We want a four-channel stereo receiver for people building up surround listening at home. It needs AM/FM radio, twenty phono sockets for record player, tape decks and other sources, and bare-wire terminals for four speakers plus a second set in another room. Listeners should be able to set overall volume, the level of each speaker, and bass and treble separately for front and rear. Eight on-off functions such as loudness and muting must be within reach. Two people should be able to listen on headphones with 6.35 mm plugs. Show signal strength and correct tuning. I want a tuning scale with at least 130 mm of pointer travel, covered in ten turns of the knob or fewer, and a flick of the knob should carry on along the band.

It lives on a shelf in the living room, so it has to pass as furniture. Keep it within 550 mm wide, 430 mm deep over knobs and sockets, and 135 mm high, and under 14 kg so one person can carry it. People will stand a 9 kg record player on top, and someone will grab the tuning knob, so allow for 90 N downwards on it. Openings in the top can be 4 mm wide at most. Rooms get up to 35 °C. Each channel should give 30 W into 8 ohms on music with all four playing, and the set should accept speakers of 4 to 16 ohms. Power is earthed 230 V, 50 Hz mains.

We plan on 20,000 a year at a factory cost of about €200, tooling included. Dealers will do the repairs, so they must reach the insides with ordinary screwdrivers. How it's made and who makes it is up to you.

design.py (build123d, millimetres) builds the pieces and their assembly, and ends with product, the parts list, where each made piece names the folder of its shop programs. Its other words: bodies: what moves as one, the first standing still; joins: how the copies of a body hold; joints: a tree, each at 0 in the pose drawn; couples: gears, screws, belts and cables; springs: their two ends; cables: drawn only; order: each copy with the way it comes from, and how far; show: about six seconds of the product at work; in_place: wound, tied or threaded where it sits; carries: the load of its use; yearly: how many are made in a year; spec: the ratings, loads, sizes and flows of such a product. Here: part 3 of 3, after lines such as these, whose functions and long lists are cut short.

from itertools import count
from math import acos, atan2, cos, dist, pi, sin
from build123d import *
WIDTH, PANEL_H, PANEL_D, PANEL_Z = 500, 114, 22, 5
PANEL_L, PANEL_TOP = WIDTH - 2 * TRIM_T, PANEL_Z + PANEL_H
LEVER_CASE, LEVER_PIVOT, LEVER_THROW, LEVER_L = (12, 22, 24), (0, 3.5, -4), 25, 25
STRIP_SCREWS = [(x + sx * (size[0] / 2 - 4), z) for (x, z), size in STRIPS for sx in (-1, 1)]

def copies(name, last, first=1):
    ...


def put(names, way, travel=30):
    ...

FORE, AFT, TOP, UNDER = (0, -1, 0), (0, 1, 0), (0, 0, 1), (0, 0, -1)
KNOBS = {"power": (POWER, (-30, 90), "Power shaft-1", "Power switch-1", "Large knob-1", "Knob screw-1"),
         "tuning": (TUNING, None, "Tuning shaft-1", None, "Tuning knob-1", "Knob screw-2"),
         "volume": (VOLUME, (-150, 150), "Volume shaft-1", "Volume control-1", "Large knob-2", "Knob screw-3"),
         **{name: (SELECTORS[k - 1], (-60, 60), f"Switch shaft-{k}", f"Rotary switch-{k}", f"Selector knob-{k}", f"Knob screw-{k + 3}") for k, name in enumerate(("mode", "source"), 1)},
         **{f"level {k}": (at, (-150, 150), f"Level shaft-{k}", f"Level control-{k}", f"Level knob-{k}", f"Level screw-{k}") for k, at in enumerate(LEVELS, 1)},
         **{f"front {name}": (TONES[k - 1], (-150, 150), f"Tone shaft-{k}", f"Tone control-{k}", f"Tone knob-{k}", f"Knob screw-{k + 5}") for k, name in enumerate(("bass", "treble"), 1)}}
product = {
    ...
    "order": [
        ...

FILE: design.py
        {"group": "subpanel", "steps": [
            {"put": ["Subpanel-1"]}, put(copies("Lamp standoff", 4) + copies("Pulley post", 2), FORE),
            put(["Power switch-1", "Power shaft-1", "Volume control-1", "Volume shaft-1", "Tuning bush-1", *copies("Level control", 4), *copies("Level shaft", 4),
                 *[c for name in ("Rotary switch", "Switch shaft", "Tone control", "Tone sleeve", "Tone shaft", "Phone jack", "Jack neck") for c in copies(name, 2)]], AFT, 60),
            put(copies("Control washer", 9), FORE, 40), put(copies("Control nut", 9) + copies("Level nut", 4), FORE, 40), put(copies("Lever switch", 8) + copies("Lever", 8), FORE, 60),
            {"group": "lamps", "steps": [{"put": ["Lamp board-1"]}, put(["Signal meter-1", "Signal needle-1", "Meter-1", "Meter needle-1", *copies("Indicator LED", 5)], FORE)]},
            put("@lamps", AFT, 50), put(copies("Lamp board screw", 4), AFT),
            put("Diffuser-1", FORE, 40), put("Dial plate-1", FORE, 40), put(copies("Dial spacer", 2), FORE), put(copies("Dial screw", 4), FORE),
            put(copies("Pulley", 2), AFT), put(copies("Pulley screw", 2), AFT),
            {"group": "tuning", "steps": [{"put": ["Tuning shaft-1"]}, put("Flywheel-1", AFT)]}, put("@tuning", AFT, 60), put("E-clip-1", TOP, 12),
            {"group": "pointer", "steps": [{"put": ["Pointer slider-1"]}, put("Pointer needle-1", FORE)]}, put("@pointer", TOP, 50)]},
        put("@subpanel", FORE, 70), put(copies("Subpanel screw", 4), FORE),

        {"put": ["Dial spring-1"], "path": [(0, 15, 0), (0, 0, 40)]}, {"put": ["Dial cord-1"], "in_place": "wound"},
        {"group": "jack plate", "steps": [
            {"put": ["Jack plate-1"]},
            put([*copies("Speaker terminals", 4), *copies("Phono jacks", 2), "Aerial terminals-1", "Fuse holder-1", "Cord bush-1"], AFT, 40),
            put(copies("Strip screw", len(STRIP_SCREWS)), AFT, 40), put([*copies("Speaker breaker", 4), "Fuse nut-1"], FORE, 40), put(copies("Breaker nut", 4), AFT)]},
        put("@jack plate", AFT, 50), put(copies("Jack plate screw", 4), AFT), put(copies("Flange screw", 3), UNDER), put("Mains plug-1", AFT),
        put(copies("Bolt", 7, 5), UNDER), put(copies("Earth tag", 3), TOP, 100), put(copies("Lock washer", 7, 5), TOP, 100), put(copies("Earth nut", 3), TOP, 100),
        {"group": "panel", "steps": [
            {"put": ["Front panel-1"]}, put("Window frame-1", FORE), put("Dial glass-1", AFT, 40),
            *[put(names, (side, 0, 0)) for k, side in ((1, -1), (2, 1)) for names in (f"End trim-{k}", copies("Trim screw", 2 * k, 2 * k - 1))]]},
        put("@panel", FORE, 60), put(copies("Panel screw", 2), AFT, 15), put(copies("Lip screw", 3), UNDER),
        put(copies("Tone ring", 2) + copies("Lever cap", 8), FORE), put(copies("Ring screw", 2), UNDER, 10),
        *[step for *_, knob, screw in KNOBS.values() for step in (put(knob, FORE), put(screw, UNDER, 12))],
        put("Bottom cover-1", UNDER), put(copies("Cover screw", 10), UNDER),
        {"group": "cabinet", "steps": [{"put": ["Cabinet top-1"]}, put(copies("Cabinet side", 2), UNDER),
                                       {"group": "grille", "steps": [{"put": ["Vent grille-1"]}, put("Grille tab-1", UNDER)]}, put("@grille", TOP)]},
        put("@cabinet", TOP, 120), put(copies("Cabinet screw", 2), (-1, 0, 0)), put(copies("Cabinet screw", 4, 3), (1, 0, 0)),
    ],
    "show": [
        {"move": {"power": -30}, "seconds": 0.3}, {"move": {"power": 30}, "seconds": 0.4}, {"light": True, "seconds": 0.5},
        {"move": {"source": -30, "mode": 60, "loudness": LEVER_THROW, "FM muting": LEVER_THROW}, "seconds": 0.8},
        {"move": {"tuning": -1400, "signal meter": 10, "tuning meter": -25}, "seconds": 1.3},
        {"move": {"tuning": 1100, "signal meter": 70, "tuning meter": 0}, "seconds": 2},
        {"move": {"volume": 90, "front bass": 60, "rear treble": -45, "level 2": 60}, "seconds": 1},
    ],
    "carries": [{"on": ["Cabinet top-1"], "newtons": 100}],  # a record player
    "spec": {"size": [WIDTH, None, PANEL_TOP], "volts": 230, "watts": 250,
             "loads": [{"on": "Tuning knob-1", "newtons": 100, "way": UNDER}],
             "work": [{"drive": "tuning", "by": "finger", "out": "pointer", "travel": 150, "newtons": 0.5}]},
}
